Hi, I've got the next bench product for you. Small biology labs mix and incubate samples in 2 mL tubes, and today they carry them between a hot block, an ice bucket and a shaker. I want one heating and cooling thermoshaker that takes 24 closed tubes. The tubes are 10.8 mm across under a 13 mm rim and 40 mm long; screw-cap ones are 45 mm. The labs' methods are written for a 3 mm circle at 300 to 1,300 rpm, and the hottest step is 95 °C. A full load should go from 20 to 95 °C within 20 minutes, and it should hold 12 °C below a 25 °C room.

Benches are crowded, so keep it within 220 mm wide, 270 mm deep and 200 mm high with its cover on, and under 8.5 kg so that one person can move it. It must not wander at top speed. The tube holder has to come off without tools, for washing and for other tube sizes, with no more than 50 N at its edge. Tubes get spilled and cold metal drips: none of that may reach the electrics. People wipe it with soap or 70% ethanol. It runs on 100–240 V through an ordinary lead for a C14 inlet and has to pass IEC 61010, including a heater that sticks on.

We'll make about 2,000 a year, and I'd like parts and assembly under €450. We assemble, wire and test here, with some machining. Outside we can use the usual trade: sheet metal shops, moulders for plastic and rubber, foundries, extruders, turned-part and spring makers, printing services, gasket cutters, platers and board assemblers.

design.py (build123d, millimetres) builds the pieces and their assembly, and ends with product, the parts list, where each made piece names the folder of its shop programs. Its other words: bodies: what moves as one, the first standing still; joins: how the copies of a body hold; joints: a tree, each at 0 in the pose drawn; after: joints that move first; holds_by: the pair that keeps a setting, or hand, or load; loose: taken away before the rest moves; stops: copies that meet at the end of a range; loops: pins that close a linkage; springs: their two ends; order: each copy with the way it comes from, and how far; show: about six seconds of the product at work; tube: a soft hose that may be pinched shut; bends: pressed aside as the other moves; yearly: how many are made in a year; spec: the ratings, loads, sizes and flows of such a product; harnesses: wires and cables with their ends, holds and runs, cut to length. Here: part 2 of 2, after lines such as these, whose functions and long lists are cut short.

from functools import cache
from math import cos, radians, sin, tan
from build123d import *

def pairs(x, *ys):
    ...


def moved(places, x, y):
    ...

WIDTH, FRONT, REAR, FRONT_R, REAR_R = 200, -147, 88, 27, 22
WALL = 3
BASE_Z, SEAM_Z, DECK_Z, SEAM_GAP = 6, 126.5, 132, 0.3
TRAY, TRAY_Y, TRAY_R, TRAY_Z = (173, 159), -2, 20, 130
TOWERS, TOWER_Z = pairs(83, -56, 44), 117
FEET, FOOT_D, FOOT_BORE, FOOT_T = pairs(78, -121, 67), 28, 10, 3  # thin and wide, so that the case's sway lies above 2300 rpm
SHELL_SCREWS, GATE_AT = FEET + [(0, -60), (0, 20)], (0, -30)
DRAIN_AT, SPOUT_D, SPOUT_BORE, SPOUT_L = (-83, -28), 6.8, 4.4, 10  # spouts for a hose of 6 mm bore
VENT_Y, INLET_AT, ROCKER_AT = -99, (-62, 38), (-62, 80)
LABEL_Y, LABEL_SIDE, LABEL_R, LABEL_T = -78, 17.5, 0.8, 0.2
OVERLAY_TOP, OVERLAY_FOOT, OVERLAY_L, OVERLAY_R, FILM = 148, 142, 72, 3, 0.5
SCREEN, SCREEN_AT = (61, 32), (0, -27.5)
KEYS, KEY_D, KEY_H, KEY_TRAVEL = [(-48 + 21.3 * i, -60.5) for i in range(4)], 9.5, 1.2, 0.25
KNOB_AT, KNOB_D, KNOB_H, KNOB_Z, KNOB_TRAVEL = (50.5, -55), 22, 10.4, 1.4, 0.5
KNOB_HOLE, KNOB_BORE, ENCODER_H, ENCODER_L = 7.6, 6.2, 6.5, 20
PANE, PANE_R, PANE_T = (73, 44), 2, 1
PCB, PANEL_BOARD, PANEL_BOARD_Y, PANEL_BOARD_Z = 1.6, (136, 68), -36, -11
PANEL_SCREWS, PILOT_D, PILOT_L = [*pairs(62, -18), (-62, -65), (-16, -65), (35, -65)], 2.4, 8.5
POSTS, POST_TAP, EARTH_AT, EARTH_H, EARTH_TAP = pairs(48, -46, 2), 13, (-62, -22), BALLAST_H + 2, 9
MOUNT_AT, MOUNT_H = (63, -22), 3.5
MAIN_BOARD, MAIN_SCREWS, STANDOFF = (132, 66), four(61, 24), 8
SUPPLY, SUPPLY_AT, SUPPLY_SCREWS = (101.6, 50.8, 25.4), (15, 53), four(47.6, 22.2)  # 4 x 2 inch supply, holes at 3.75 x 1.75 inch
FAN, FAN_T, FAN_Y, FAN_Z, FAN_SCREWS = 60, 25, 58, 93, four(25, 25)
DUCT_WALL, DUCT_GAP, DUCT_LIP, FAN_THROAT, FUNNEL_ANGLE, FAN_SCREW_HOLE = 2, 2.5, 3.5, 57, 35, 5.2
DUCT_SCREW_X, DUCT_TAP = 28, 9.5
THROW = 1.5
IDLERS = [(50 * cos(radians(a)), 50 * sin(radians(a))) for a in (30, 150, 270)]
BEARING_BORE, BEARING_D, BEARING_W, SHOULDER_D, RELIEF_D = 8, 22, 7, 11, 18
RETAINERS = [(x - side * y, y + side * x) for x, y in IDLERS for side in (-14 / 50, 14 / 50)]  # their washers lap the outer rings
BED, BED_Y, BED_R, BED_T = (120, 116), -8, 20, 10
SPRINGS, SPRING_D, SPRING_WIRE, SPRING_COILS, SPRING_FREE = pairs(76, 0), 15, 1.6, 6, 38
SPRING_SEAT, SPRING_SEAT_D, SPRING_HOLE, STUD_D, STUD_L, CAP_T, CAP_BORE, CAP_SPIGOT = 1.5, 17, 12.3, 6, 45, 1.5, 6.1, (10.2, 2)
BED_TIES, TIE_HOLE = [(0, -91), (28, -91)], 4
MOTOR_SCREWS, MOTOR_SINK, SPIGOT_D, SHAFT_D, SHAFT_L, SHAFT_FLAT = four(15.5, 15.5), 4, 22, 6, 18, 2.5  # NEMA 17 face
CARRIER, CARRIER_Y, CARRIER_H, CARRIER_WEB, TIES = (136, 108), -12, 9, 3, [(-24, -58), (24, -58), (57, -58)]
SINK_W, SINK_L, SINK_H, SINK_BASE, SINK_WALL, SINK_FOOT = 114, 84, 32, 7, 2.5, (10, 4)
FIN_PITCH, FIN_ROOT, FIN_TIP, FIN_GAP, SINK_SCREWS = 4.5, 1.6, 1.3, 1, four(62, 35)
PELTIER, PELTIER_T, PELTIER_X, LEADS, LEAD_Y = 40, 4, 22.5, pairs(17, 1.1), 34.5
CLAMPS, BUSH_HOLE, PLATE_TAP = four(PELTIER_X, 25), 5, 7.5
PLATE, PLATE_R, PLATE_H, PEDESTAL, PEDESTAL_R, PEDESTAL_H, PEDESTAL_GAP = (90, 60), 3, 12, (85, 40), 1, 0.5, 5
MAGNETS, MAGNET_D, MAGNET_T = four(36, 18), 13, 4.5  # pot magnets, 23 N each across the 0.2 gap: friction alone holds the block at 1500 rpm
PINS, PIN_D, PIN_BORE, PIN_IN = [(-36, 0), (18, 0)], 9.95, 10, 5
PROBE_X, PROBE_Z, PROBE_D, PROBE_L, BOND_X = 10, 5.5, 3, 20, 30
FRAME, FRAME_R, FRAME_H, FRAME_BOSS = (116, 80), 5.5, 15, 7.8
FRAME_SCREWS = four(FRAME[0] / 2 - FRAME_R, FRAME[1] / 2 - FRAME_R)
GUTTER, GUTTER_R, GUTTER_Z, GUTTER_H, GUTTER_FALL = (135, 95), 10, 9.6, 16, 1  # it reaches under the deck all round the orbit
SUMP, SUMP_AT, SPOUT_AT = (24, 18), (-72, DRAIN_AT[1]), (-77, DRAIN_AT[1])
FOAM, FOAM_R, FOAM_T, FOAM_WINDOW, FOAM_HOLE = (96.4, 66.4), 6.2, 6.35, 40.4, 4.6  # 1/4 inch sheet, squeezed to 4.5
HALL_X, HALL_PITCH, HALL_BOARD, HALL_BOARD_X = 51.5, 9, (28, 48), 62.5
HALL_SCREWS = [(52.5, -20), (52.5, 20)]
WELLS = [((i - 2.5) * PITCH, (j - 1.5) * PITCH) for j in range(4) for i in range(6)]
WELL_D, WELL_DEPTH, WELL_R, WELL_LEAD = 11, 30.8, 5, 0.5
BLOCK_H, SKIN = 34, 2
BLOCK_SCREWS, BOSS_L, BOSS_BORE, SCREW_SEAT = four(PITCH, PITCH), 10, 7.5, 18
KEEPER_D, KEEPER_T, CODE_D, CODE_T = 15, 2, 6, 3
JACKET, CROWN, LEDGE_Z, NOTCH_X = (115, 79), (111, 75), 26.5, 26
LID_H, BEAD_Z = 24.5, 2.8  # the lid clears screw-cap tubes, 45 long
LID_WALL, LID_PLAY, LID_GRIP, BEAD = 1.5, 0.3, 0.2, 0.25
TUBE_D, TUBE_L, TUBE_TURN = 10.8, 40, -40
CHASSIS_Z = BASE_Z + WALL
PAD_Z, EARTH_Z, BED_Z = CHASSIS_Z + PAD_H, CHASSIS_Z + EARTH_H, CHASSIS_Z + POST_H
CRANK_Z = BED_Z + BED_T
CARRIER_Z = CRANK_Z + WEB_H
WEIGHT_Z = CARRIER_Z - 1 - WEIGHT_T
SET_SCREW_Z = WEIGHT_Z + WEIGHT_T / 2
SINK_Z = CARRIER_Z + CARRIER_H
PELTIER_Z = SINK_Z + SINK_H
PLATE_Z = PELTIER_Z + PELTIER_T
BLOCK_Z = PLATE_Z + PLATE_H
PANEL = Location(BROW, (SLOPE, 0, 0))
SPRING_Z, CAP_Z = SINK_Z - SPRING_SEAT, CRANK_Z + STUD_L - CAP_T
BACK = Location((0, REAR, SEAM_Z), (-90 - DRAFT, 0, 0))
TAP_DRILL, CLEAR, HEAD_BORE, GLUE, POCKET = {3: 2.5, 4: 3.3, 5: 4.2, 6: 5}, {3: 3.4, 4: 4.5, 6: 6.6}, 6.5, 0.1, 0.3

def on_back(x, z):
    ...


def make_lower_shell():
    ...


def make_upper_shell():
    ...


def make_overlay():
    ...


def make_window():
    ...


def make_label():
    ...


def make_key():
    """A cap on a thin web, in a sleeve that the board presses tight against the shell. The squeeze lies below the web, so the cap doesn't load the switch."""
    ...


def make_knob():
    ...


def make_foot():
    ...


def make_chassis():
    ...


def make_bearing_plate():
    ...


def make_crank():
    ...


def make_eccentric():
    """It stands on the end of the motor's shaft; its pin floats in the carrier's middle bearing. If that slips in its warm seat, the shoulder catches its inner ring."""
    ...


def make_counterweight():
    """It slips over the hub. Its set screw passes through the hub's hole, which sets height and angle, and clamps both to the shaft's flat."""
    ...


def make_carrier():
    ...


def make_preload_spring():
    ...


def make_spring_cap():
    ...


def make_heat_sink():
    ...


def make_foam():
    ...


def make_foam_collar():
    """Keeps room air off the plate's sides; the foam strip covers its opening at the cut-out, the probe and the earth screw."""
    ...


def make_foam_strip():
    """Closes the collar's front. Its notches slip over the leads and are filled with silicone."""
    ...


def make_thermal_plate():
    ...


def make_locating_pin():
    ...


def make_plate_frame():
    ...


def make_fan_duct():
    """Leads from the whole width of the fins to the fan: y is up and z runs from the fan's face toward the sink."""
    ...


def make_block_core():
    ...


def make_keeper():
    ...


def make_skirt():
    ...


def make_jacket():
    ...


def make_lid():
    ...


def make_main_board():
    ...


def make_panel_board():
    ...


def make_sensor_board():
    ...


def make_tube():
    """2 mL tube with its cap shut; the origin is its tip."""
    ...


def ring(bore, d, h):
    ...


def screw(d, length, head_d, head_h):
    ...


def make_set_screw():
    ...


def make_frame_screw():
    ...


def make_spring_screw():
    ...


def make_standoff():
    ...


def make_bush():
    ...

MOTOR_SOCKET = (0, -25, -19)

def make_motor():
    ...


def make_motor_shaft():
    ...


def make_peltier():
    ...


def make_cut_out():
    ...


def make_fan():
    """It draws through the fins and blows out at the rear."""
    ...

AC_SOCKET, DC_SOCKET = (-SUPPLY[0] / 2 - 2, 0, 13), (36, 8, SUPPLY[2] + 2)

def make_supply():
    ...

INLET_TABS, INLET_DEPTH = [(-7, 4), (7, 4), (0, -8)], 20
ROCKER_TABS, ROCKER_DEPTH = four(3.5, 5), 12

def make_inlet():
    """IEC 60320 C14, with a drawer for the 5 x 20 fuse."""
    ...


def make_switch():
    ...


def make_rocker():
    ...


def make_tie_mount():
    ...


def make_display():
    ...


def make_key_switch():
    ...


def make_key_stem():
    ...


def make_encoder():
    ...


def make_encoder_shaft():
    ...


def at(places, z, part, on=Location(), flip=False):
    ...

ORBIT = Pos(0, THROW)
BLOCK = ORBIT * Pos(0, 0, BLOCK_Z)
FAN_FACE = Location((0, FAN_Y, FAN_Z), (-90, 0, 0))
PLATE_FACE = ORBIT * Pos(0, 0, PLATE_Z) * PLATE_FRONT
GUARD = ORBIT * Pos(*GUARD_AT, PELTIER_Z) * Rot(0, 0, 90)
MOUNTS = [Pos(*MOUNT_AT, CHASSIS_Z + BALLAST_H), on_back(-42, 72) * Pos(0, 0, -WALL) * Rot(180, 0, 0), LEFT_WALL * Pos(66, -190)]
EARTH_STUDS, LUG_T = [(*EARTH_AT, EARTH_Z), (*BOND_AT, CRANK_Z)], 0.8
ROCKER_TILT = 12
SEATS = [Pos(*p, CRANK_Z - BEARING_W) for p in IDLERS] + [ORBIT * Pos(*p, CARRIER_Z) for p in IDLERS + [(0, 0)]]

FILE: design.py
if __name__ == "__main__":
    m3x6, m4x8, m4x10 = screw(3, 6, 5.6, 2.4), screw(4, 8, 8, 3.1), screw(4, 10, 8, 3.1)
    inner, outer = ring(BEARING_BORE, 12.5, BEARING_W), ring(13, BEARING_D, BEARING_W)
    lock_washer, retainer = ring(4.3, 8, 0.5), ring(3.2, 9, 0.8)
    standoff, tube, wide_washer = make_standoff(), Rot(0, 0, TUBE_TURN) * make_tube(), ring(4.3, 12, 1)
    main_posts, pin_top, crank_foot = moved(MAIN_SCREWS, 0, VENT_Y), CARRIER_Z + BEARING_W, CRANK_Z - BEARING_W
    root = PELTIER_Z - SINK_BASE
    assembly = Compound(children=[
        make_lower_shell(),  # Lower shell-1
        make_upper_shell(),  # Upper shell-1
        *at(FEET, 0, make_foot()),  # Foot
        *at(SHELL_SCREWS, BASE_Z, m4x10, flip=True),  # Shell screw
        *at(TOWERS, TOWER_Z - WALL, screw(3.5, 13, 6.6, 2.9), flip=True),  # Case screw
        Pos(0, 0, CHASSIS_Z) * make_chassis(),  # Chassis-1
        Pos(0, 0, BED_Z) * make_bearing_plate(),  # Bearing plate-1
        *at(POSTS, CRANK_Z, screw(6, 20, 10, 6)),  # Post screw
        Pos(0, 0, BED_Z) * make_motor(),  # Motor-1
        Pos(0, 0, BED_Z) * make_motor_shaft(),  # Motor shaft-1
        *at(MOTOR_SCREWS, CRANK_Z - MOTOR_SINK, screw(3, 10, 5.5, 3)),  # Motor screw
        Pos(0, 0, CARRIER_Z) * make_eccentric(),  # Eccentric-1
        Pos(0, 0, WEIGHT_Z) * make_counterweight(),  # Counterweight-1
        Location((0, SHAFT_FLAT + 12, SET_SCREW_Z), (-90, 0, 0)) * make_set_screw(),  # Set screw-1
        *at(IDLERS, CRANK_Z, make_crank()),  # Crank
        *[seat * outer for seat in SEATS],  # Outer ring
        *[seat * inner for seat in SEATS],  # Inner ring
        *at(IDLERS, crank_foot - 1, wide_washer),  # Crank washer
        *at(IDLERS, pin_top, wide_washer, ORBIT),  # Crank washer
        *at(IDLERS, crank_foot - 1, m4x8, flip=True),  # Crank screw
        *at(IDLERS, pin_top + 1, m4x8, ORBIT),  # Crank screw
        *at(RETAINERS, CRANK_Z, retainer),  # Retaining washer
        *at(RETAINERS, CARRIER_Z, retainer, ORBIT, True),  # Retaining washer
        *at(RETAINERS, CRANK_Z + 0.8, m3x6),  # Retaining screw
        *at(RETAINERS, CARRIER_Z - 0.8, m3x6, ORBIT, True),  # Retaining screw
        ORBIT * Pos(0, 0, CARRIER_Z) * make_carrier(),  # Carrier-1
        *at(SPRINGS, SPRING_Z, make_preload_spring(), Pos(0, THROW / 2)),  # Preload spring
        *at(SPRINGS, CAP_Z, make_spring_cap()),  # Spring cap
        *at(SPRINGS, CAP_Z + CAP_T, make_spring_screw()),  # Spring screw
        ORBIT * Pos(0, 0, SINK_Z) * make_heat_sink(),  # Heat sink-1
        *at(SINK_SCREWS, SINK_Z + SINK_FOOT[1], screw(4, 12, 7, 4), ORBIT),  # Sink screw
        *at(pairs(PELTIER_X, 0), PELTIER_Z, make_peltier(), ORBIT),  # Peltier module
        ORBIT * Pos(0, 0, PELTIER_Z) * make_foam(),  # Foam frame-1
        ORBIT * Pos(0, 0, PELTIER_Z + FOAM_T) * make_foam_collar(),  # Foam collar-1
        PLATE_FACE * Pos(0, 0, (FOAM[1] - PLATE[1]) / 2) * make_foam_strip(),  # Foam strip-1
        ORBIT * Pos(0, 0, PLATE_Z) * make_thermal_plate(),  # Thermal plate-1
        *at(CLAMPS, root, make_bush(), ORBIT),  # Insulating bush
        *at(CLAMPS, root - 2, ring(3.2, 7, 0.5), ORBIT),  # Spring washer
        *at(CLAMPS, root - 2, screw(3, 20, 5.5, 3), ORBIT, True),  # Clamp screw
        *at(MAGNETS, -MAGNET_T - GLUE, ring(0, MAGNET_D, MAGNET_T), BLOCK),  # Magnet
        *at(PINS, 0, make_locating_pin(), BLOCK),  # Locating pin
        PLATE_FACE * Pos(PROBE_X, 0, -PROBE_L) * ring(0, PROBE_D, PROBE_L + 1),  # Thermistor-1
        PLATE_FACE * make_cut_out(),  # Thermal cut-out-1
        GUARD * make_cut_out(),  # Sink cut-out-1
        *[place * Pos(0, 0, 1) * m3x6 for place in (PLATE_FACE, GUARD)],  # Cut-out screw
        ORBIT * Pos(0, 0, PELTIER_Z) * make_plate_frame(),  # Plate frame-1
        *at(FRAME_SCREWS, PELTIER_Z + FRAME_H, make_frame_screw(), ORBIT),  # Frame screw
        *at(main_posts, PAD_Z, standoff),  # Standoff
        *at(HALL_SCREWS, PELTIER_Z, standoff, ORBIT),  # Standoff
        Pos(0, VENT_Y, PAD_Z + STANDOFF) * make_main_board(),  # Main board-1
        ORBIT * Pos(0, 0, PELTIER_Z + STANDOFF) * make_sensor_board(),  # Sensor board-1
        *at(main_posts, PAD_Z + STANDOFF + PCB, m3x6),  # Board screw
        *at(HALL_SCREWS, PELTIER_Z + STANDOFF + PCB, m3x6, ORBIT),  # Board screw
        Pos(*SUPPLY_AT, PAD_Z) * make_supply(),  # Power supply-1
        *at(moved(SUPPLY_SCREWS, *SUPPLY_AT), PAD_Z + 1.5, m3x6),  # Supply screw
        *[Pos(*stud) * Pos(0, 0, LUG_T) * lock_washer for stud in EARTH_STUDS],  # Earth washer
        *[Pos(*stud) * Pos(0, 0, LUG_T + 0.5) * m4x8 for stud in EARTH_STUDS],  # Earth screw
        PLATE_FACE * Pos(BOND_X, 0, LUG_T) * ring(3.2, 6, 0.4),  # Plate earth washer-1
        PLATE_FACE * Pos(BOND_X, 0, LUG_T + 0.4) * m3x6,  # Plate earth screw-1
        *[place * make_tie_mount() for place in MOUNTS],  # Tie mount
        FAN_FACE * Rot(180, 0, 0) * make_fan_duct(),  # Fan duct-1
        *at(pairs(DUCT_SCREW_X, FAN_Z - BED_Z - BED_T / 2), 0, screw(4, 16, 8, 3.1), FAN_FACE),  # Duct screw
        FAN_FACE * make_fan(),  # Fan-1
        *at(FAN_SCREWS, -DUCT_WALL, screw(4.8, 9.5, 9, 4), FAN_FACE, True),  # Fan screw
        on_back(*INLET_AT) * make_inlet(),  # Mains inlet-1
        on_back(*ROCKER_AT) * make_switch(),  # Mains switch-1
        on_back(*ROCKER_AT) * Rot(ROCKER_TILT, 0, 0) * make_rocker(),  # Rocker-1
        PANEL * Pos(0, 0, -FILM) * make_overlay(),  # Overlay-1
        PANEL * Pos(*SCREEN_AT, -FILM - PANE_T) * make_window(),  # Window-1
        Pos(0, LABEL_Y, TRAY_Z) * make_label(),  # Warning label-1
        PANEL * Pos(0, 0, PANEL_BOARD_Z - PCB) * make_panel_board(),  # Panel board-1
        *at(PANEL_SCREWS, PANEL_BOARD_Z - PCB, screw(2.9, 9.5, 5.5, 2.4), PANEL, True),  # Panel screw
        PANEL * Pos(*SCREEN_AT, PANEL_BOARD_Z) * make_display(),  # Display-1
        *at(KEYS, PANEL_BOARD_Z, make_key_switch(), PANEL),  # Key switch
        *at(KEYS, PANEL_BOARD_Z, make_key_stem(), PANEL),  # Key stem
        *at(KEYS, 0, make_key(), PANEL),  # Key
        PANEL * Pos(*KNOB_AT, PANEL_BOARD_Z) * make_encoder(),  # Encoder-1
        PANEL * Pos(*KNOB_AT, PANEL_BOARD_Z) * make_encoder_shaft(),  # Encoder shaft-1
        PANEL * Pos(*KNOB_AT, (PANEL_BOARD_Z + ENCODER_H - WALL) / 2) * Torus(4.4, 0.9),  # Encoder seal-1
        PANEL * Pos(*KNOB_AT, KNOB_Z) * make_knob(),  # Knob-1
        BLOCK * make_block_core(),  # Block core-1
        *at(MAGNETS, GLUE, make_keeper(), BLOCK),  # Keeper
        BLOCK * Pos(HALL_X, 0, GLUE) * ring(0, CODE_D, CODE_T),  # Coding magnet-1
        BLOCK * make_skirt(),  # Skirt-1
        BLOCK * make_jacket(),  # Jacket-1
        *at(BLOCK_SCREWS, SCREW_SEAT, screw(2.9, 13, 5.5, 2.4), BLOCK, True),  # Block screw
        *at(WELLS, BLOCK_H - WELL_DEPTH, tube, BLOCK),  # Tube
        BLOCK * Pos(0, 0, LEDGE_Z) * make_lid(),  # Lid-1
    ])


def n(name, first, last=None):
    """The names of the copies 1 to first, or first to last."""
    return [f"{name}-{i}" for i in (range(first, last + 1) if last else range(1, first + 1))]


def made(name, material, finish, **more):
    return {name: {"folder": name.lower().replace(" ", "_"), "material": material, "finish": finish, **more}}


def unit(bought, material, finish, grams, **more):
    return {"bought": bought, "material": material, "finish": finish, "grams": grams, **more}


def thread(male, d, x, y, z0, z1, pitch=0.5):
    return {"male": male, "d": d, "pitch": pitch, "from": [x, y, z0], "to": [x, y, z1]}


def put(copies, way, travel=30):
    return {"put": [copies] if isinstance(copies, str) else copies, "from": way, "travel": travel}


def group(name, first, *steps):
    return {"group": name, "steps": [{"put": [first]}, *steps]}


def spot(place, *xyz):
    return [round(v, 3) for v in (place * Pos(*xyz)).position]


def way(place, *xyz):
    return [round(v, 5) for v in (place * Pos(*xyz)).position - place.position]


UP, DOWN, AHEAD, BEHIND, LEFT, RIGHT = [0, 0, 1], [0, 0, -1], [0, -1, 0], [0, 1, 0], [-1, 0, 0], [1, 0, 0]
OUT, IN, BACK_OUT = way(PANEL, 0, 0, 1), way(PANEL, 0, 0, -1), way(BACK, 0, 0, 1)
MOTOR = "brushless DC motor 24 V 15 W with driver and Hall tacho, NEMA 17 face"
SWITCH, TACT, ENCODER = "rocker switch 2-pole 250 V 6 A, snap-in", "tactile switch 6 x 6 x 10, 1.6 N", "rotary encoder 20 detents with push switch, 6 mm shaft"
TUBE = unit("tube 2 mL with snap cap", "PP medical", "#e6e9ee plastic", 1.2, prop=True)

INLET_ON, ROCKER_ON, SUPPLY_ON = on_back(*INLET_AT), on_back(*ROCKER_AT), Pos(*SUPPLY_AT, PAD_Z)


def end(on, by, at, out, **more):
    return {"on": on, "by": by, "at": at, "out": out, **more}


def header(ref, on="Main board-1", **more):
    return {"board": on, "ref": ref, **more}


def two_pins(on, by, places, out):
    return end(on, by, [(a + b) / 2 for a, b in zip(*places)], out, pins=dict(zip("12", places)))


def carrier_tie(i, d):
    return {"tie": "Carrier-1", "at": spot(ORBIT, *TIES[i], SINK_Z + d / 2), "along": AHEAD}


def bed_tie(i, d):
    return {"tie": "Bearing plate-1", "at": [*BED_TIES[i], CRANK_Z + d / 2], "along": AHEAD}


def mount_tie(i, d, along):
    return {"tie": f"Tie mount-{i}", "at": spot(MOUNTS[i - 1], 0, 0, MOUNT_H + d / 2), "along": along}


def straight(a, b, nets, size, colours, amps):
    """Wires from pin to pin of the same number."""
    return [[net, f"{a}.{i}", f"{b}.{i}", f"{size} {colour}", amps] for i, (net, colour) in enumerate(zip(nets.split(), colours.split()), 1)]


def act(name, joint, start, stop, grip, at, by, curve, hold="Lower shell-1"):
    source = "usual for such a unit" if "bought" in by[0] else "worked"
    return {"act": name, "joint": joint, "from": start, "to": stop, "grip": grip, "at": at, "hold": hold, "by": by, "curve": curve, "source": source}


HARNESSES = [
    {"name": "Inlet", "after": "Mains switch-1",
     "ends": {"inlet": two_pins("Mains inlet-1", "flag", [spot(INLET_ON, *p, -INLET_DEPTH - 4) for p in INLET_TABS[:2]], UP),
              "switch": two_pins("Mains switch-1", "flag", [spot(ROCKER_ON, *p, -ROCKER_DEPTH - 4) for p in ROCKER_TABS[2:]], DOWN)},
     "runs": [["inlet", 38, "switch"]],
     "wires": straight("inlet", "switch", "L N", "0.75 mm2", "brown blue", 2)},
    {"name": "Mains", "after": "Earth screw-1",
     "ends": {"switch": two_pins("Mains switch-1", "flag", [spot(ROCKER_ON, *p, -ROCKER_DEPTH - 4) for p in ROCKER_TABS[:2]], UP),
              "supply": end("Power supply-1", "JST VH 5", spot(SUPPLY_ON, *AC_SOCKET), LEFT, row=AHEAD),
              "inlet": end("Mains inlet-1", "spade 4.8", spot(INLET_ON, *INLET_TABS[2], -INLET_DEPTH - 1), AHEAD),
              "earth": end("Earth screw-1", "ring M4", [*EARTH_STUDS[0]], BEHIND, row=UP)},
     "holds": {"tie": mount_tie(2, 4.4, DOWN)},
     "runs": [["switch", 56, [-52, 75, 102], "tie"], ["tie", 62, [-43, 68, 54], [-50, 56, 48], "supply"],
              ["supply", 82, [-54, 44, 36], [-64, 24, 40], "earth"], ["inlet", 74, [-68, 20, 44], "earth"]],
     "wires": [["L1", "switch.1", "supply.1", "0.75 mm2 brown", 2], ["N1", "switch.2", "supply.3", "0.75 mm2 blue", 2],
               ["PE", "inlet.1", "earth.1", "0.75 mm2 green-yellow"], ["PE", "earth.1", "supply.5", "0.75 mm2 green-yellow"]]},
    {"name": "24 V and fan", "after": "Post screw-1",
     "ends": {"supply": end("Power supply-1", "JST VH 2", spot(SUPPLY_ON, *DC_SOCKET), UP, row=RIGHT), "power": header("J1"),
              "fan": end("Fan-1", "lead", spot(FAN_FACE, FAN / 2, 18, FAN_T - 4), RIGHT, row=UP), "blower": header("J6")},
     "holds": {"fork": {"at": [71, 36, 52], "along": AHEAD}, "tie": mount_tie(1, 6, AHEAD)},
     "runs": [["supply", 46, [60, 58, 64], "fork"], ["fan", 78, [56, 73, 74], "fork"], {"via": ["fork", 62, [67, 4, 41], "tie"], "cover": "spiral"},
              ["tie", 88, [67, -52, 44], [58, -76, 58], "power"], ["tie", 88, [67, -56, 42], [66, -82, 50], "blower"]],
     "wires": straight("supply", "power", "VIN GND", "AWG18", "red black", 6) + straight("fan", "blower", "+24F FAN_N", "AWG26", "red black", 0.13)},
    {"name": "Motor", "after": "Motor screw-1",
     "ends": {"motor": end("Motor-1", "JST XH 4", spot(Pos(0, 0, BED_Z), *MOTOR_SOCKET), AHEAD, row=RIGHT), "board": header("J5", after="Post screw-1")},
     "runs": [["motor", 90, [-6, -56, 34], [-20, -73, 52], "board"]],
     "wires": straight("motor", "board", "+24F GND SPEED TACHO", "AWG26", "red black blue yellow", 0.7)},
    {"name": "Peltier", "after": "Earth screw-2",
     "ends": {**{f"module{i}": two_pins(f"Peltier module-{i}", "lead", [spot(ORBIT, x + u, -LEAD_Y, PELTIER_Z + v) for u, v in LEADS], AHEAD)
                 for i, (x, _) in enumerate(pairs(PELTIER_X, 0), 1)},
              "cut-out": end("Thermal cut-out-1", "lead", spot(PLATE_FACE, -20, -2, 4), AHEAD, row=RIGHT), "board": header("J2"),
              "guard": end("Sink cut-out-1", "lead", spot(GUARD, -20, 3.25, 2), LEFT, row=AHEAD),
              "plate": end("Plate earth screw-1", "ring M3", spot(PLATE_FACE, BOND_X, 0, 0), LEFT, row=AHEAD),
              "earth": end("Earth screw-2", "ring M4", [*EARTH_STUDS[1]], AHEAD, row=UP)},
     "holds": {"left": carrier_tie(0, 5.8), "right": carrier_tie(1, 4.4), "fixed": bed_tie(0, 7.2)},
     "runs": [["module1", 56, [-24, -48, 100], "left"], ["cut-out", 57, [-20, -52, 105], "left"], ["module2", 56, [24, -50, 102], "right"],
              ["plate", 62, [15, -44, 116], [20, -51, 100], "right"], ["left", 58, [-14, -76, 74], "fixed"], ["right", 56, [14, -76, 74], "fixed"],
              ["guard", 80, [-66, -32, 106], [-52, -46, 94], "left"], ["fixed", 34, "board"], ["fixed", 40, [8, -103, 61], "earth"]],
     "wires": [[net, a, f"board.{i}", f"AWG20 silicone {colour}", 5] for i, (net, a, colour) in enumerate(
         (("TEC_A", "cut-out.1", "white"), ("CUT", "cut-out.2", "white"), ("CUT", "guard.1", "yellow"), ("HOT", "guard.2", "yellow"),
          ("HOT", "module1.1", "red"), ("MID", "module1.2", "black"), ("MID", "module2.1", "red"), ("TEC_B", "module2.2", "black")), 1)]
     + [["PE", "plate.1", "earth.1", "AWG18 silicone green-yellow"]]},
    {"name": "Sensors", "after": "Earth screw-2",
     "ends": {"probe": end("Thermistor-1", "lead", spot(PLATE_FACE, PROBE_X, 0, 1), AHEAD, row=RIGHT), "hall": header("J1", "Sensor board-1"),
              "heat": header("J8"), "code": header("J7")},
     "holds": {"tie": carrier_tie(2, 4.8), "fixed": bed_tie(1, 4.8)},
     "runs": [["probe", 95, [14, -52, 116], [50, -50, 100], "tie"], {"via": ["hall", 66, [71, -26, 98], [67, -44, 96], [59, -50, 88], "tie"], "cover": "braid"},
              {"via": ["tie", 58, [45, -76, 73], "fixed"], "cover": "braid"}, ["fixed", 40, "heat"], ["fixed", 52, [42, -108, 54], "code"]],
     "wires": straight("probe", "heat", "NTC GND", "AWG26 silicone", "white white", 0.01)
     + straight("hall", "code", "+5V ID1 ID2 ID3 GND", "AWG26 silicone", "red yellow green blue black", 0.02)},
    {"name": "Panel", "after": "Frame screw-1",
     "ends": {"board": header("J4"), "panel": header("J1", "Panel board-1")},
     "holds": {"tie": mount_tie(3, 4.4, BEHIND)},
     "runs": [["board", 76, [-54, -100, 52], [-74, -114, 57], "tie"], {"via": ["tie", 92, [-76, -82, 64], [-56, -86, 72], "panel"], "cover": "braid"}],
     "wires": straight("board", "panel", "GND +5V SCK MOSI CS DC KEYS ENC_A ENC_B PUSH", "AWG28", "black red orange yellow green blue violet grey white brown", 0.07)},
    {"name": "Drain", "after": "Frame screw-1",
     "ends": {"sump": end("Plate frame-1", "fitting", spot(ORBIT, *SPOUT_AT, PELTIER_Z + GUTTER_Z - SPOUT_L), DOWN),
              "floor": end("Lower shell-1", "fitting", [*DRAIN_AT, CHASSIS_Z + SPOUT_L], UP)},  # the hose is pushed over both spouts
     "runs": [["sump", 92, "floor"]],
     "cables": [{"kind": "PU hose 8x6", "d": 8, "from": "sump", "to": "floor"}]},
]

LOCKED = [(["Set screw-1"], "Counterweight-1"), (n("Post screw", 4), "Chassis-1"), (n("Motor screw", 4), "Motor-1"),
          (n("Retaining screw", 6) + n("Spring screw", 2), "Bearing plate-1"),
          (n("Retaining screw", 7, 12) + n("Sink screw", 4), "Carrier-1"), *[(n("Crank screw", 6)[i::3], f"Crank-{i + 1}") for i in range(3)]]

product = {
    "name": "Heating and cooling thermoshaker",
    "yearly": 2000,
    "pieces": {
        **made("Lower shell", "PC-ABS V0", "#a9aeb2 plastic"), **made("Upper shell", "PC-ABS V0", "#f4f4f4 plastic"),
        **made("Overlay", "PET", "#a3a7ab plastic"), **made("Warning label", "PET", "#f0a020 plastic"), **made("Window", "PC", "clear"),
        **made("Key", "silicone", "#f6f8fa plastic"), **made("Knob", "ABS", "#b0b3b6 plastic"), **made("Foot", "rubber NR", "black rubber"),
        **made("Chassis", "cast iron", "black paint"), **made("Bearing plate", "mild steel S235", "zinc steel"),
        **made("Crank", "free-cutting steel 11SMnPb30", "blackened steel"), **made("Eccentric", "free-cutting steel 11SMnPb30", "blackened steel"),
        **made("Counterweight", "mild steel S235", "zinc steel"), **made("Carrier", "aluminium A380", "aluminium"),
        **made("Preload spring", "spring steel", "steel"), **made("Spring cap", "free-cutting steel 11SMnPb30", "blackened steel"),
        **made("Locating pin", "stainless steel 303", "stainless steel"), **made("Heat sink", "aluminium 6063-T6", "aluminium"),
        **made("Foam frame", "foam", "dark grey foam"), **made("Foam strip", "foam", "dark grey foam"), **made("Foam collar", "foam", "dark grey foam"),  # closed-cell silicone for 200 C, self-adhesive below
        **made("Thermal plate", "aluminium 6061-T6", "aluminium"), **made("Plate frame", "PPS-GF40", "black plastic"),
        **made("Fan duct", "PC-ABS V0", "black plastic"), **made("Block core", "aluminium 6061-T6", "aluminium"),
        **made("Keeper", "stainless steel 430", "stainless steel"), **made("Skirt", "PPS-GF40", "#2a2a2c plastic"),
        **made("Jacket", "PPS-GF40", "#232323 plastic"), **made("Lid", "PC", "clear", flexible=True),
        **made("Main board", "FR4", "green"), **made("Panel board", "FR4", "green"), **made("Sensor board", "FR4", "green"),
        **{name: {"bought": size} for name, size in {
            "Shell screw": "ISO7045 M4x10", "Case screw": "TAPPING 3.5x13", "Post screw": "ISO4762 M6x20",
            "Motor screw": "ISO4762 M3x10", "Set screw": "ISO4026 M4x12", "Outer ring": "BEARING 608", "Inner ring": "BEARING 608",  # clearance C3
            "Crank screw": "ISO7045 M4x8", "Sink screw": "ISO4762 M4x12", "Spring washer": "DIN137 M3", "Clamp screw": "ISO4762 M3x20",
            "Cut-out screw": "ISO7045 M3x6", "Frame screw": "ISO10642 M3x20", "Board screw": "ISO7045 M3x6",
            "Supply screw": "ISO7045 M3x6", "Earth screw": "ISO7045 M4x8", "Plate earth screw": "ISO7045 M3x6", "Retaining screw": "ISO7045 M3x6",
            "Duct screw": "ISO7045 M4x16", "Encoder seal": "ORING 7x1.8",
            "Fan screw": "TAPPING 4.8x9.5", "Panel screw": "TAPPING 2.9x9.5", "Block screw": "TAPPING 2.9x13"}.items()},
        "Spring screw": unit("socket shoulder screw 6 x 45, M5", "steel", "blackened steel", 14, threads=[thread(True, 5, 0, 0, -STUD_L, -STUD_L - 9.5, 0.8)]),
        "Crank washer": unit("large washer ISO 7093 M4", "steel", "zinc steel", 0.8),
        "Retaining washer": unit("large washer ISO 7093 M3", "steel", "zinc steel", 0.35),
        "Earth washer": unit("serrated lock washer DIN 6798 M4", "steel", "zinc steel", 0.2),
        "Plate earth washer": unit("serrated lock washer DIN 6798 M3", "steel", "zinc steel", 0.06),
        "Magnet": unit("samarium-cobalt pot magnet 13 x 4.5, 40 N in contact, 200 C", "samarium cobalt", "nickel", 4.5),
        "Coding magnet": unit("samarium-cobalt disc magnet 6 x 3, 300 C", "samarium cobalt", "nickel", 0.7),
        "Insulating bush": unit("insulating shoulder bush M3, PPS", "PPS-GF40", "black plastic", 0.2),
        "Standoff": unit("hex standoff M3 x 8, male-female", "brass", "brass", 1.5, threads=[thread(True, 3, 0, 0, 0, -6), thread(False, 3, 0, 0, STANDOFF, 2)]),
        "Motor": unit(MOTOR, "steel", "black paint", 220, threads=[thread(False, 3, *p, 0, -5.5) for p in MOTOR_SCREWS]),
        "Motor shaft": unit(MOTOR, "steel", "steel", 8),
        "Peltier module": unit("Peltier module 40 x 40 x 4, 12 V 60 W, lapped, sealed, 200 C solder", "alumina", "white ceramic", 24),  # paste on both faces
        "Thermistor": unit("NTC thermistor probe 10k, 3 x 21, with leads", "stainless steel", "stainless steel", 1),
        "Thermal cut-out": unit("thermal cut-out 115 C 10 A with lug and leads", "steel", "nickel", 3),
        "Sink cut-out": unit("thermal cut-out 80 C 10 A with lug and leads", "steel", "nickel", 3),
        "Fan": unit("fan 60 x 60 x 25, 24 V 3 W", "PBT-GF30", "black plastic", 60),
        "Power supply": unit("cased switching power supply 4 x 2 inch, 100-240 V to 24 V 200 W", "aluminium", "aluminium", 300),
        "Tie mount": unit("cable tie mount 12.5 x 12.5, self-adhesive", "PA6", "white plastic", 0.3),
        "Mains inlet": unit("mains inlet IEC 60320 C14 with fuse 5 x 20 T3.15 A, snap-in", "PA6", "black plastic", 18),
        "Mains switch": unit(SWITCH, "PA6", "black plastic", 4), "Rocker": unit(SWITCH, "PA6", "black plastic", 1),
        "Display": unit("TFT display module 2.7 inch, 5 V 0.3 W, backlit, with pins", "glass", "#16248c plastic", 35),
        "Key switch": unit(TACT, "PA6", "black plastic", 0.3), "Key stem": unit(TACT, "PA6", "black plastic", 0.1),
        "Encoder": unit(ENCODER, "zinc", "zinc steel", 4), "Encoder shaft": unit(ENCODER, "aluminium", "aluminium", 1.5),
        "Tube": TUBE,
    },
    "bodies": {
        "frame": ["Lower shell-1"],
        "eccentric": ["Eccentric-1", "Counterweight-1", "Set screw-1", "Motor shaft-1", "Inner ring-7"],  # the ring floats along its pin
        **{f"crank {i}": [f"{name}-{k}" for name in ("Inner ring", "Crank washer", "Crank screw") for k in (i, i + 3)] + [f"Crank-{i}"] for i in (1, 2, 3)},
        "platform": ["Carrier-1", "Heat sink-1", "Foam frame-1", "Thermal plate-1", "Thermistor-1", "Thermal cut-out-1", "Plate frame-1",
                     "Foam collar-1", "Foam strip-1", "Sink cut-out-1", *n("Cut-out screw", 2),
                     "Sensor board-1", *n("Outer ring", 4, 7), *n("Sink screw", 4), *n("Peltier module", 2), *n("Insulating bush", 4), *n("Spring washer", 4),
                     *n("Clamp screw", 4), *n("Magnet", 4), *n("Locating pin", 2), *n("Frame screw", 4), *n("Standoff", 5, 6), *n("Board screw", 5, 6),
                     *n("Retaining washer", 7, 12), *n("Retaining screw", 7, 12), "Plate earth washer-1", "Plate earth screw-1"],
        "block": ["Block core-1", "Coding magnet-1", "Skirt-1", "Jacket-1", *n("Keeper", 4), *n("Block screw", 4), *n("Tube", 2, 24)],
        "tube": ["Tube-1"], "lid": ["Lid-1"], "knob": ["Knob-1", "Encoder shaft-1"], "rocker": ["Rocker-1"],
        **{f"key {i}": [f"Key-{i}", f"Key stem-{i}"] for i in (1, 2, 3, 4)},
    },
    "joins": [
        *[[part, "Upper shell-1", "glue"] for part in ("Overlay-1", "Window-1", "Warning label-1")], ["Overlay-1", "Window-1", "glue"],
        ["Foam frame-1", "Heat sink-1", "glue"], ["Foam collar-1", "Foam frame-1", "glue"], ["Foam strip-1", "Foam collar-1", "glue"],  # the modules' leads are bedded in silicone under the frame
        *[[part, "Lower shell-1", "glue"] for part in n("Foot", 4) + n("Tie mount", 2, 3)],
        ["Tie mount-1", "Chassis-1", "glue"], ["Mains inlet-1", "Lower shell-1", "snap"], ["Mains switch-1", "Lower shell-1", "snap"],
        ["Knob-1", "Encoder shaft-1", "press"],
        # Beads of silicone keep spills and condensate out of these three seams
        ["Skirt-1", "Block core-1", "glue"], ["Jacket-1", "Block core-1", "glue"], ["Plate frame-1", "Thermal plate-1", "glue"],
        # Shoulders and retaining washers take the idlers' end loads.
        *[[ring_, "Bearing plate-1", "press"] for ring_ in n("Outer ring", 3)], *[[ring_, "Carrier-1", "press"] for ring_ in n("Outer ring", 4, 7)],
        *[[part, "Thermal plate-1", "glue"] for part in ["Thermistor-1", *n("Magnet", 4), *n("Locating pin", 2)]],  # epoxy for 200 C
        *[[part, "Block core-1", "glue"] for part in ["Coding magnet-1", *n("Keeper", 4)]],  # epoxy for 200 C
        *[[t, "Block core-1", "rests"] for t in n("Tube", 2, 24)],  # these lift out as Tube-1 does
        *[[part, "Panel board-1", "solder"] for part in ["Display-1", "Encoder-1", *n("Key switch", 4)]],
        *[[f"Key-{i}", f"Key stem-{i}", "press"] for i in (1, 2, 3, 4)],
        *[[s, host, "glue"] for screws, host in LOCKED for s in screws],  # removable thread-locker, as on all machine screws but the earth screws
    ],
    "joints": [
        {"name": "orbit", "type": "hinge", "on": "frame", "moves": "eccentric", "at": [0, 0, BED_Z], "axis": UP},
        {"name": "platform", "type": "hinge", "on": "eccentric", "moves": "platform", "at": [0, THROW, CARRIER_Z], "axis": UP},
        *[{"name": f"crank {i}", "type": "hinge", "on": "frame", "moves": f"crank {i}", "at": [*p, CRANK_Z], "axis": UP} for i, p in enumerate(IDLERS, 1)],
        {"name": "block", "type": "slide", "on": "platform", "moves": "block", "at": [0, THROW, BLOCK_Z], "axis": UP, "range": [0, 40], "loose": True,
         "holds_by": ["Magnet-1", "Keeper-1"]},
        {"name": "lid", "type": "slide", "on": "block", "moves": "lid", "at": spot(BLOCK, 0, 0, LEDGE_Z), "axis": UP, "range": [0, 50], "loose": True,
         "holds_by": ["Lid-1", "Jacket-1"]},
        {"name": "tube", "type": "slide", "on": "block", "moves": "tube", "at": spot(BLOCK, *WELLS[0], BLOCK_H), "axis": UP, "range": [0, 35], "loose": True,
         "after": {"lid": 50}},
        *[{"name": f"key {i}", "type": "slide", "on": "frame", "moves": f"key {i}", "at": spot(PANEL, *p, -8), "axis": IN, "range": [0, KEY_TRAVEL]} for i, p in enumerate(KEYS, 1)],
        {"name": "knob", "type": "turn-slide", "on": "frame", "moves": "knob", "at": spot(PANEL, *KNOB_AT, -4), "axis": IN, "range": {"slide": [0, KNOB_TRAVEL]},
         "holds_by": ["Encoder shaft-1", "Encoder-1"]},
        {"name": "power", "type": "hinge", "on": "frame", "moves": "rocker", "at": spot(on_back(*ROCKER_AT), 0, 0, 0), "axis": LEFT, "range": [0, 2 * ROCKER_TILT],
         "holds_by": ["Rocker-1", "Mains switch-1"]},  # 0 is on
    ],
    "stops": [*[{"joint": f"key {i}", "at": end, "between": [f"Key stem-{i}", f"Key switch-{i}"]} for i in (1, 2, 3, 4) for end in (0, KEY_TRAVEL)],
              *[{"joint": "knob.slide", "at": end, "between": ["Encoder shaft-1", "Encoder-1"]} for end in (0, KNOB_TRAVEL)]],
    "loops": [{"between": ["platform", f"crank {i}"], "at": [x, y + THROW, CARRIER_Z], "axis": UP} for i, (x, y) in enumerate(IDLERS, 1)],
    "springs": [{"copy": f"Preload spring-{i}", "from": ["platform", [*p, SPRING_Z]], "to": ["frame", [*p, CAP_Z]]} for i, p in enumerate(moved(SPRINGS, 0, THROW / 2), 1)],
    "bends": [["Lid-1", "Jacket-1"]],
    "harnesses": HARNESSES,
    "order": [
        {"put": ["Lower shell-1"]}, put("Chassis-1", UP, 130), put(n("Shell screw", 6), DOWN), put(n("Foot", 4), DOWN),
        put("Tie mount-1", UP), put("Tie mount-2", AHEAD), put("Tie mount-3", RIGHT),
        put("Power supply-1", UP, 120), put(n("Supply screw", 4), UP, 120), put(n("Standoff", 4), UP), put("Main board-1", UP, 110), put(n("Board screw", 4), UP),
        put("Mains inlet-1", BACK_OUT, 40), put(["Mains switch-1", "Rocker-1"], BACK_OUT), put("Earth washer-1", UP), put("Earth screw-1", UP),
        group("eccentric", "Eccentric-1", put("Counterweight-1", DOWN)),
        group("fan", "Fan duct-1", put("Fan-1", BEHIND), put(n("Fan screw", 4), AHEAD)),
        group("drive", "Bearing plate-1", *[put([f"Outer ring-{i}", f"Inner ring-{i}"], UP) for i in (1, 2, 3)],
              put(n("Retaining washer", 6), UP), put(n("Retaining screw", 6), UP), put(n("Crank", 3), UP),
              put(n("Crank washer", 3), DOWN), put(n("Crank screw", 3), DOWN), put(["Motor-1", "Motor shaft-1"], DOWN), put(n("Motor screw", 4), UP),
              put("@eccentric", UP), put("Set screw-1", BEHIND, 50), put("@fan", BEHIND), put(n("Duct screw", 2), BEHIND, 50)),
        put("@drive", UP, 120), put(n("Post screw", 4), UP, 90),
        group("carrier", "Carrier-1", *[put([f"Outer ring-{i}", f"Inner ring-{i}"], DOWN) for i in (4, 5, 6, 7)],
              put(n("Retaining washer", 7, 12), DOWN), put(n("Retaining screw", 7, 12), DOWN)),
        {"put": ["@carrier"], "path": [[0, 0, 12], [0, -6, 0], [0, 0, 60]]}, put(n("Crank washer", 4, 6), UP, 60), put(n("Crank screw", 4, 6), UP, 60),
        put(n("Preload spring", 2), UP, 60), put(n("Spring cap", 2), UP), put(n("Spring screw", 2), UP, 80),
        group("plate", "Thermal plate-1", put(n("Magnet", 4), UP), put(n("Locating pin", 2), UP), put("Thermistor-1", AHEAD), put("Thermal cut-out-1", AHEAD),
              put("Cut-out screw-1", AHEAD)),
        group("stack", "Heat sink-1", put(n("Peltier module", 2), UP), put("Foam frame-1", UP), put("@plate", UP), put("Foam collar-1", UP),
              put("Sink cut-out-1", UP), put("Cut-out screw-2", UP), put(n("Insulating bush", 4), DOWN, 40),
              put(n("Spring washer", 4), DOWN), put(n("Clamp screw", 4), DOWN, 50), put(n("Standoff", 5, 6), UP), put("Sensor board-1", UP), put(n("Board screw", 5, 6), UP)),
        {"put": ["@stack"], "path": [[0, -4, 0], [0, 0, 60]]}, put(n("Sink screw", 4), UP, 70),
        put("Plate earth washer-1", AHEAD), put("Plate earth screw-1", AHEAD),
        put("Earth washer-2", UP), put("Earth screw-2", UP), {"put": ["Foam strip-1"], "path": [[0, -4, 0], [0, 0, 60]]}, put("Plate frame-1", UP), put(n("Frame screw", 4), UP),
        group("panel", "Panel board-1", put("Display-1", OUT), *[put([f"Key switch-{i}", f"Key stem-{i}"], OUT) for i in (1, 2, 3, 4)],
              put(["Encoder-1", "Encoder shaft-1"], OUT), put("Encoder seal-1", OUT), put(n("Key", 4), OUT)),
        group("top", "Upper shell-1", put("@panel", IN, 60), put(n("Panel screw", 5), IN), put("Window-1", OUT), put("Overlay-1", OUT),
              put("Knob-1", OUT), put("Warning label-1", UP)),
        put("@top", UP, 80), put(n("Case screw", 4), DOWN, 130),
        group("block", "Block core-1", put(n("Keeper", 4), DOWN), put("Coding magnet-1", DOWN), put("Skirt-1", UP, 40), put("Jacket-1", UP), put(n("Block screw", 4), DOWN, 40)),
        put("@block", UP), put(n("Tube", 24), UP, 40), put("Lid-1", UP),
    ],
    "spec": {
        "size": [WIDTH, REAR - FRONT, None], "grams": 7300, "volts": 230, "watts": 200, "rpm": 1500, "range_c": [0, 100],
        "hot": {"Thermal plate-1": 100, "Block core-1": 100}, "mates": [["Block core-1", "tube 2 hole"]], "wetted": ["Tube-1"], "meets": ["water", "ethanol"],
        "work": [{"drive": "orbit", "by": "motor", "out": "crank 1", "travel": 360, "newtons": 15, "rated": 95}],
        "loads": [{"on": "Block core-1", "newtons": 25, "way": RIGHT}, {"on": "Carrier-1", "newtons": 60, "way": RIGHT},  # shaking at 1500 rpm
                  {"on": "Block core-1", "newtons": 150, "way": DOWN}],  # a hand that leans on the block
        "acts": [
            act("mains switch", "power", 0, 2 * ROCKER_TILT, "Rocker-1", spot(ROCKER_ON * Rot(ROCKER_TILT, 0, 0), 0, 5.5, 4.8), ["over-centre spring of the bought switch"],
                [[0, 2], [8, 5], [12, 0], [20, -2], [24, 5]]),
            act("lift the lid off", "lid", 0, 50, "Lid-1", spot(BLOCK, CROWN[0] / 2 + LID_PLAY + LID_WALL - 0.1, 0, LEDGE_Z + LID_H / 2), [["Lid-1", "Jacket-1"]],
                [[0, 3], [0.7, 11], [1.2, 5], [3.5, 5], [7.5, 0.3], [50, 0.3]], "Jacket-1"),
            act("tube from hole", "tube", 0, 35, "Tube-1", spot(BLOCK, WELLS[0][0] - TUBE_D / 2, WELLS[0][1], BLOCK_H + 5), [["Tube-1", "Block core-1"]],
                [[0, 0.02], [35, 0.02]], "Block core-1"),
            act("key press", "key 1", 0, KEY_TRAVEL, "Key-1", spot(PANEL, *KEYS[0], KEY_H), ["dome of the bought switch"], [[0, 0.3], [0.15, 2], [0.22, 1.5], [0.25, 2.8]]),
            act("knob detent", "knob.turn", 0, 36, "Knob-1", spot(PANEL, KNOB_AT[0] + KNOB_D / 2 - 0.3, KNOB_AT[1], KNOB_Z + KNOB_H / 2), ["detent of the bought encoder"],
                [[0, 3], [5, 15], [13, -5], [18, 3], [23, 15], [31, -5], [36, 3]]),
            act("push the knob to start", "knob.slide", 0, KNOB_TRAVEL, "Knob-1", spot(PANEL, *KNOB_AT, KNOB_Z + KNOB_H), ["dome of the bought encoder"],
                [[0, 1], [0.35, 5], [0.42, 3], [0.5, 6]]),
            act("take the block off", "block", 0, 40, "Jacket-1", spot(BLOCK, JACKET[0] / 2 - 0.1, 0, 19), n("Magnet", 4),
                [[0, 98], [0.5, 41], [1, 25], [3, 9], [8, 6.5], [40, 6]]),
        ],
    },
    "show": [{"light": True, "seconds": 0.3}, {"move": {"knob.turn": 180}, "seconds": 0.7},
             {"move": {"knob.slide": KNOB_TRAVEL}, "seconds": 0.2}, {"move": {"orbit": 3600}, "seconds": 3, "steady": True},
             {"move": {"lid": 50}, "seconds": 0.8}, {"move": {"tube": 35}, "seconds": 0.7}],
}
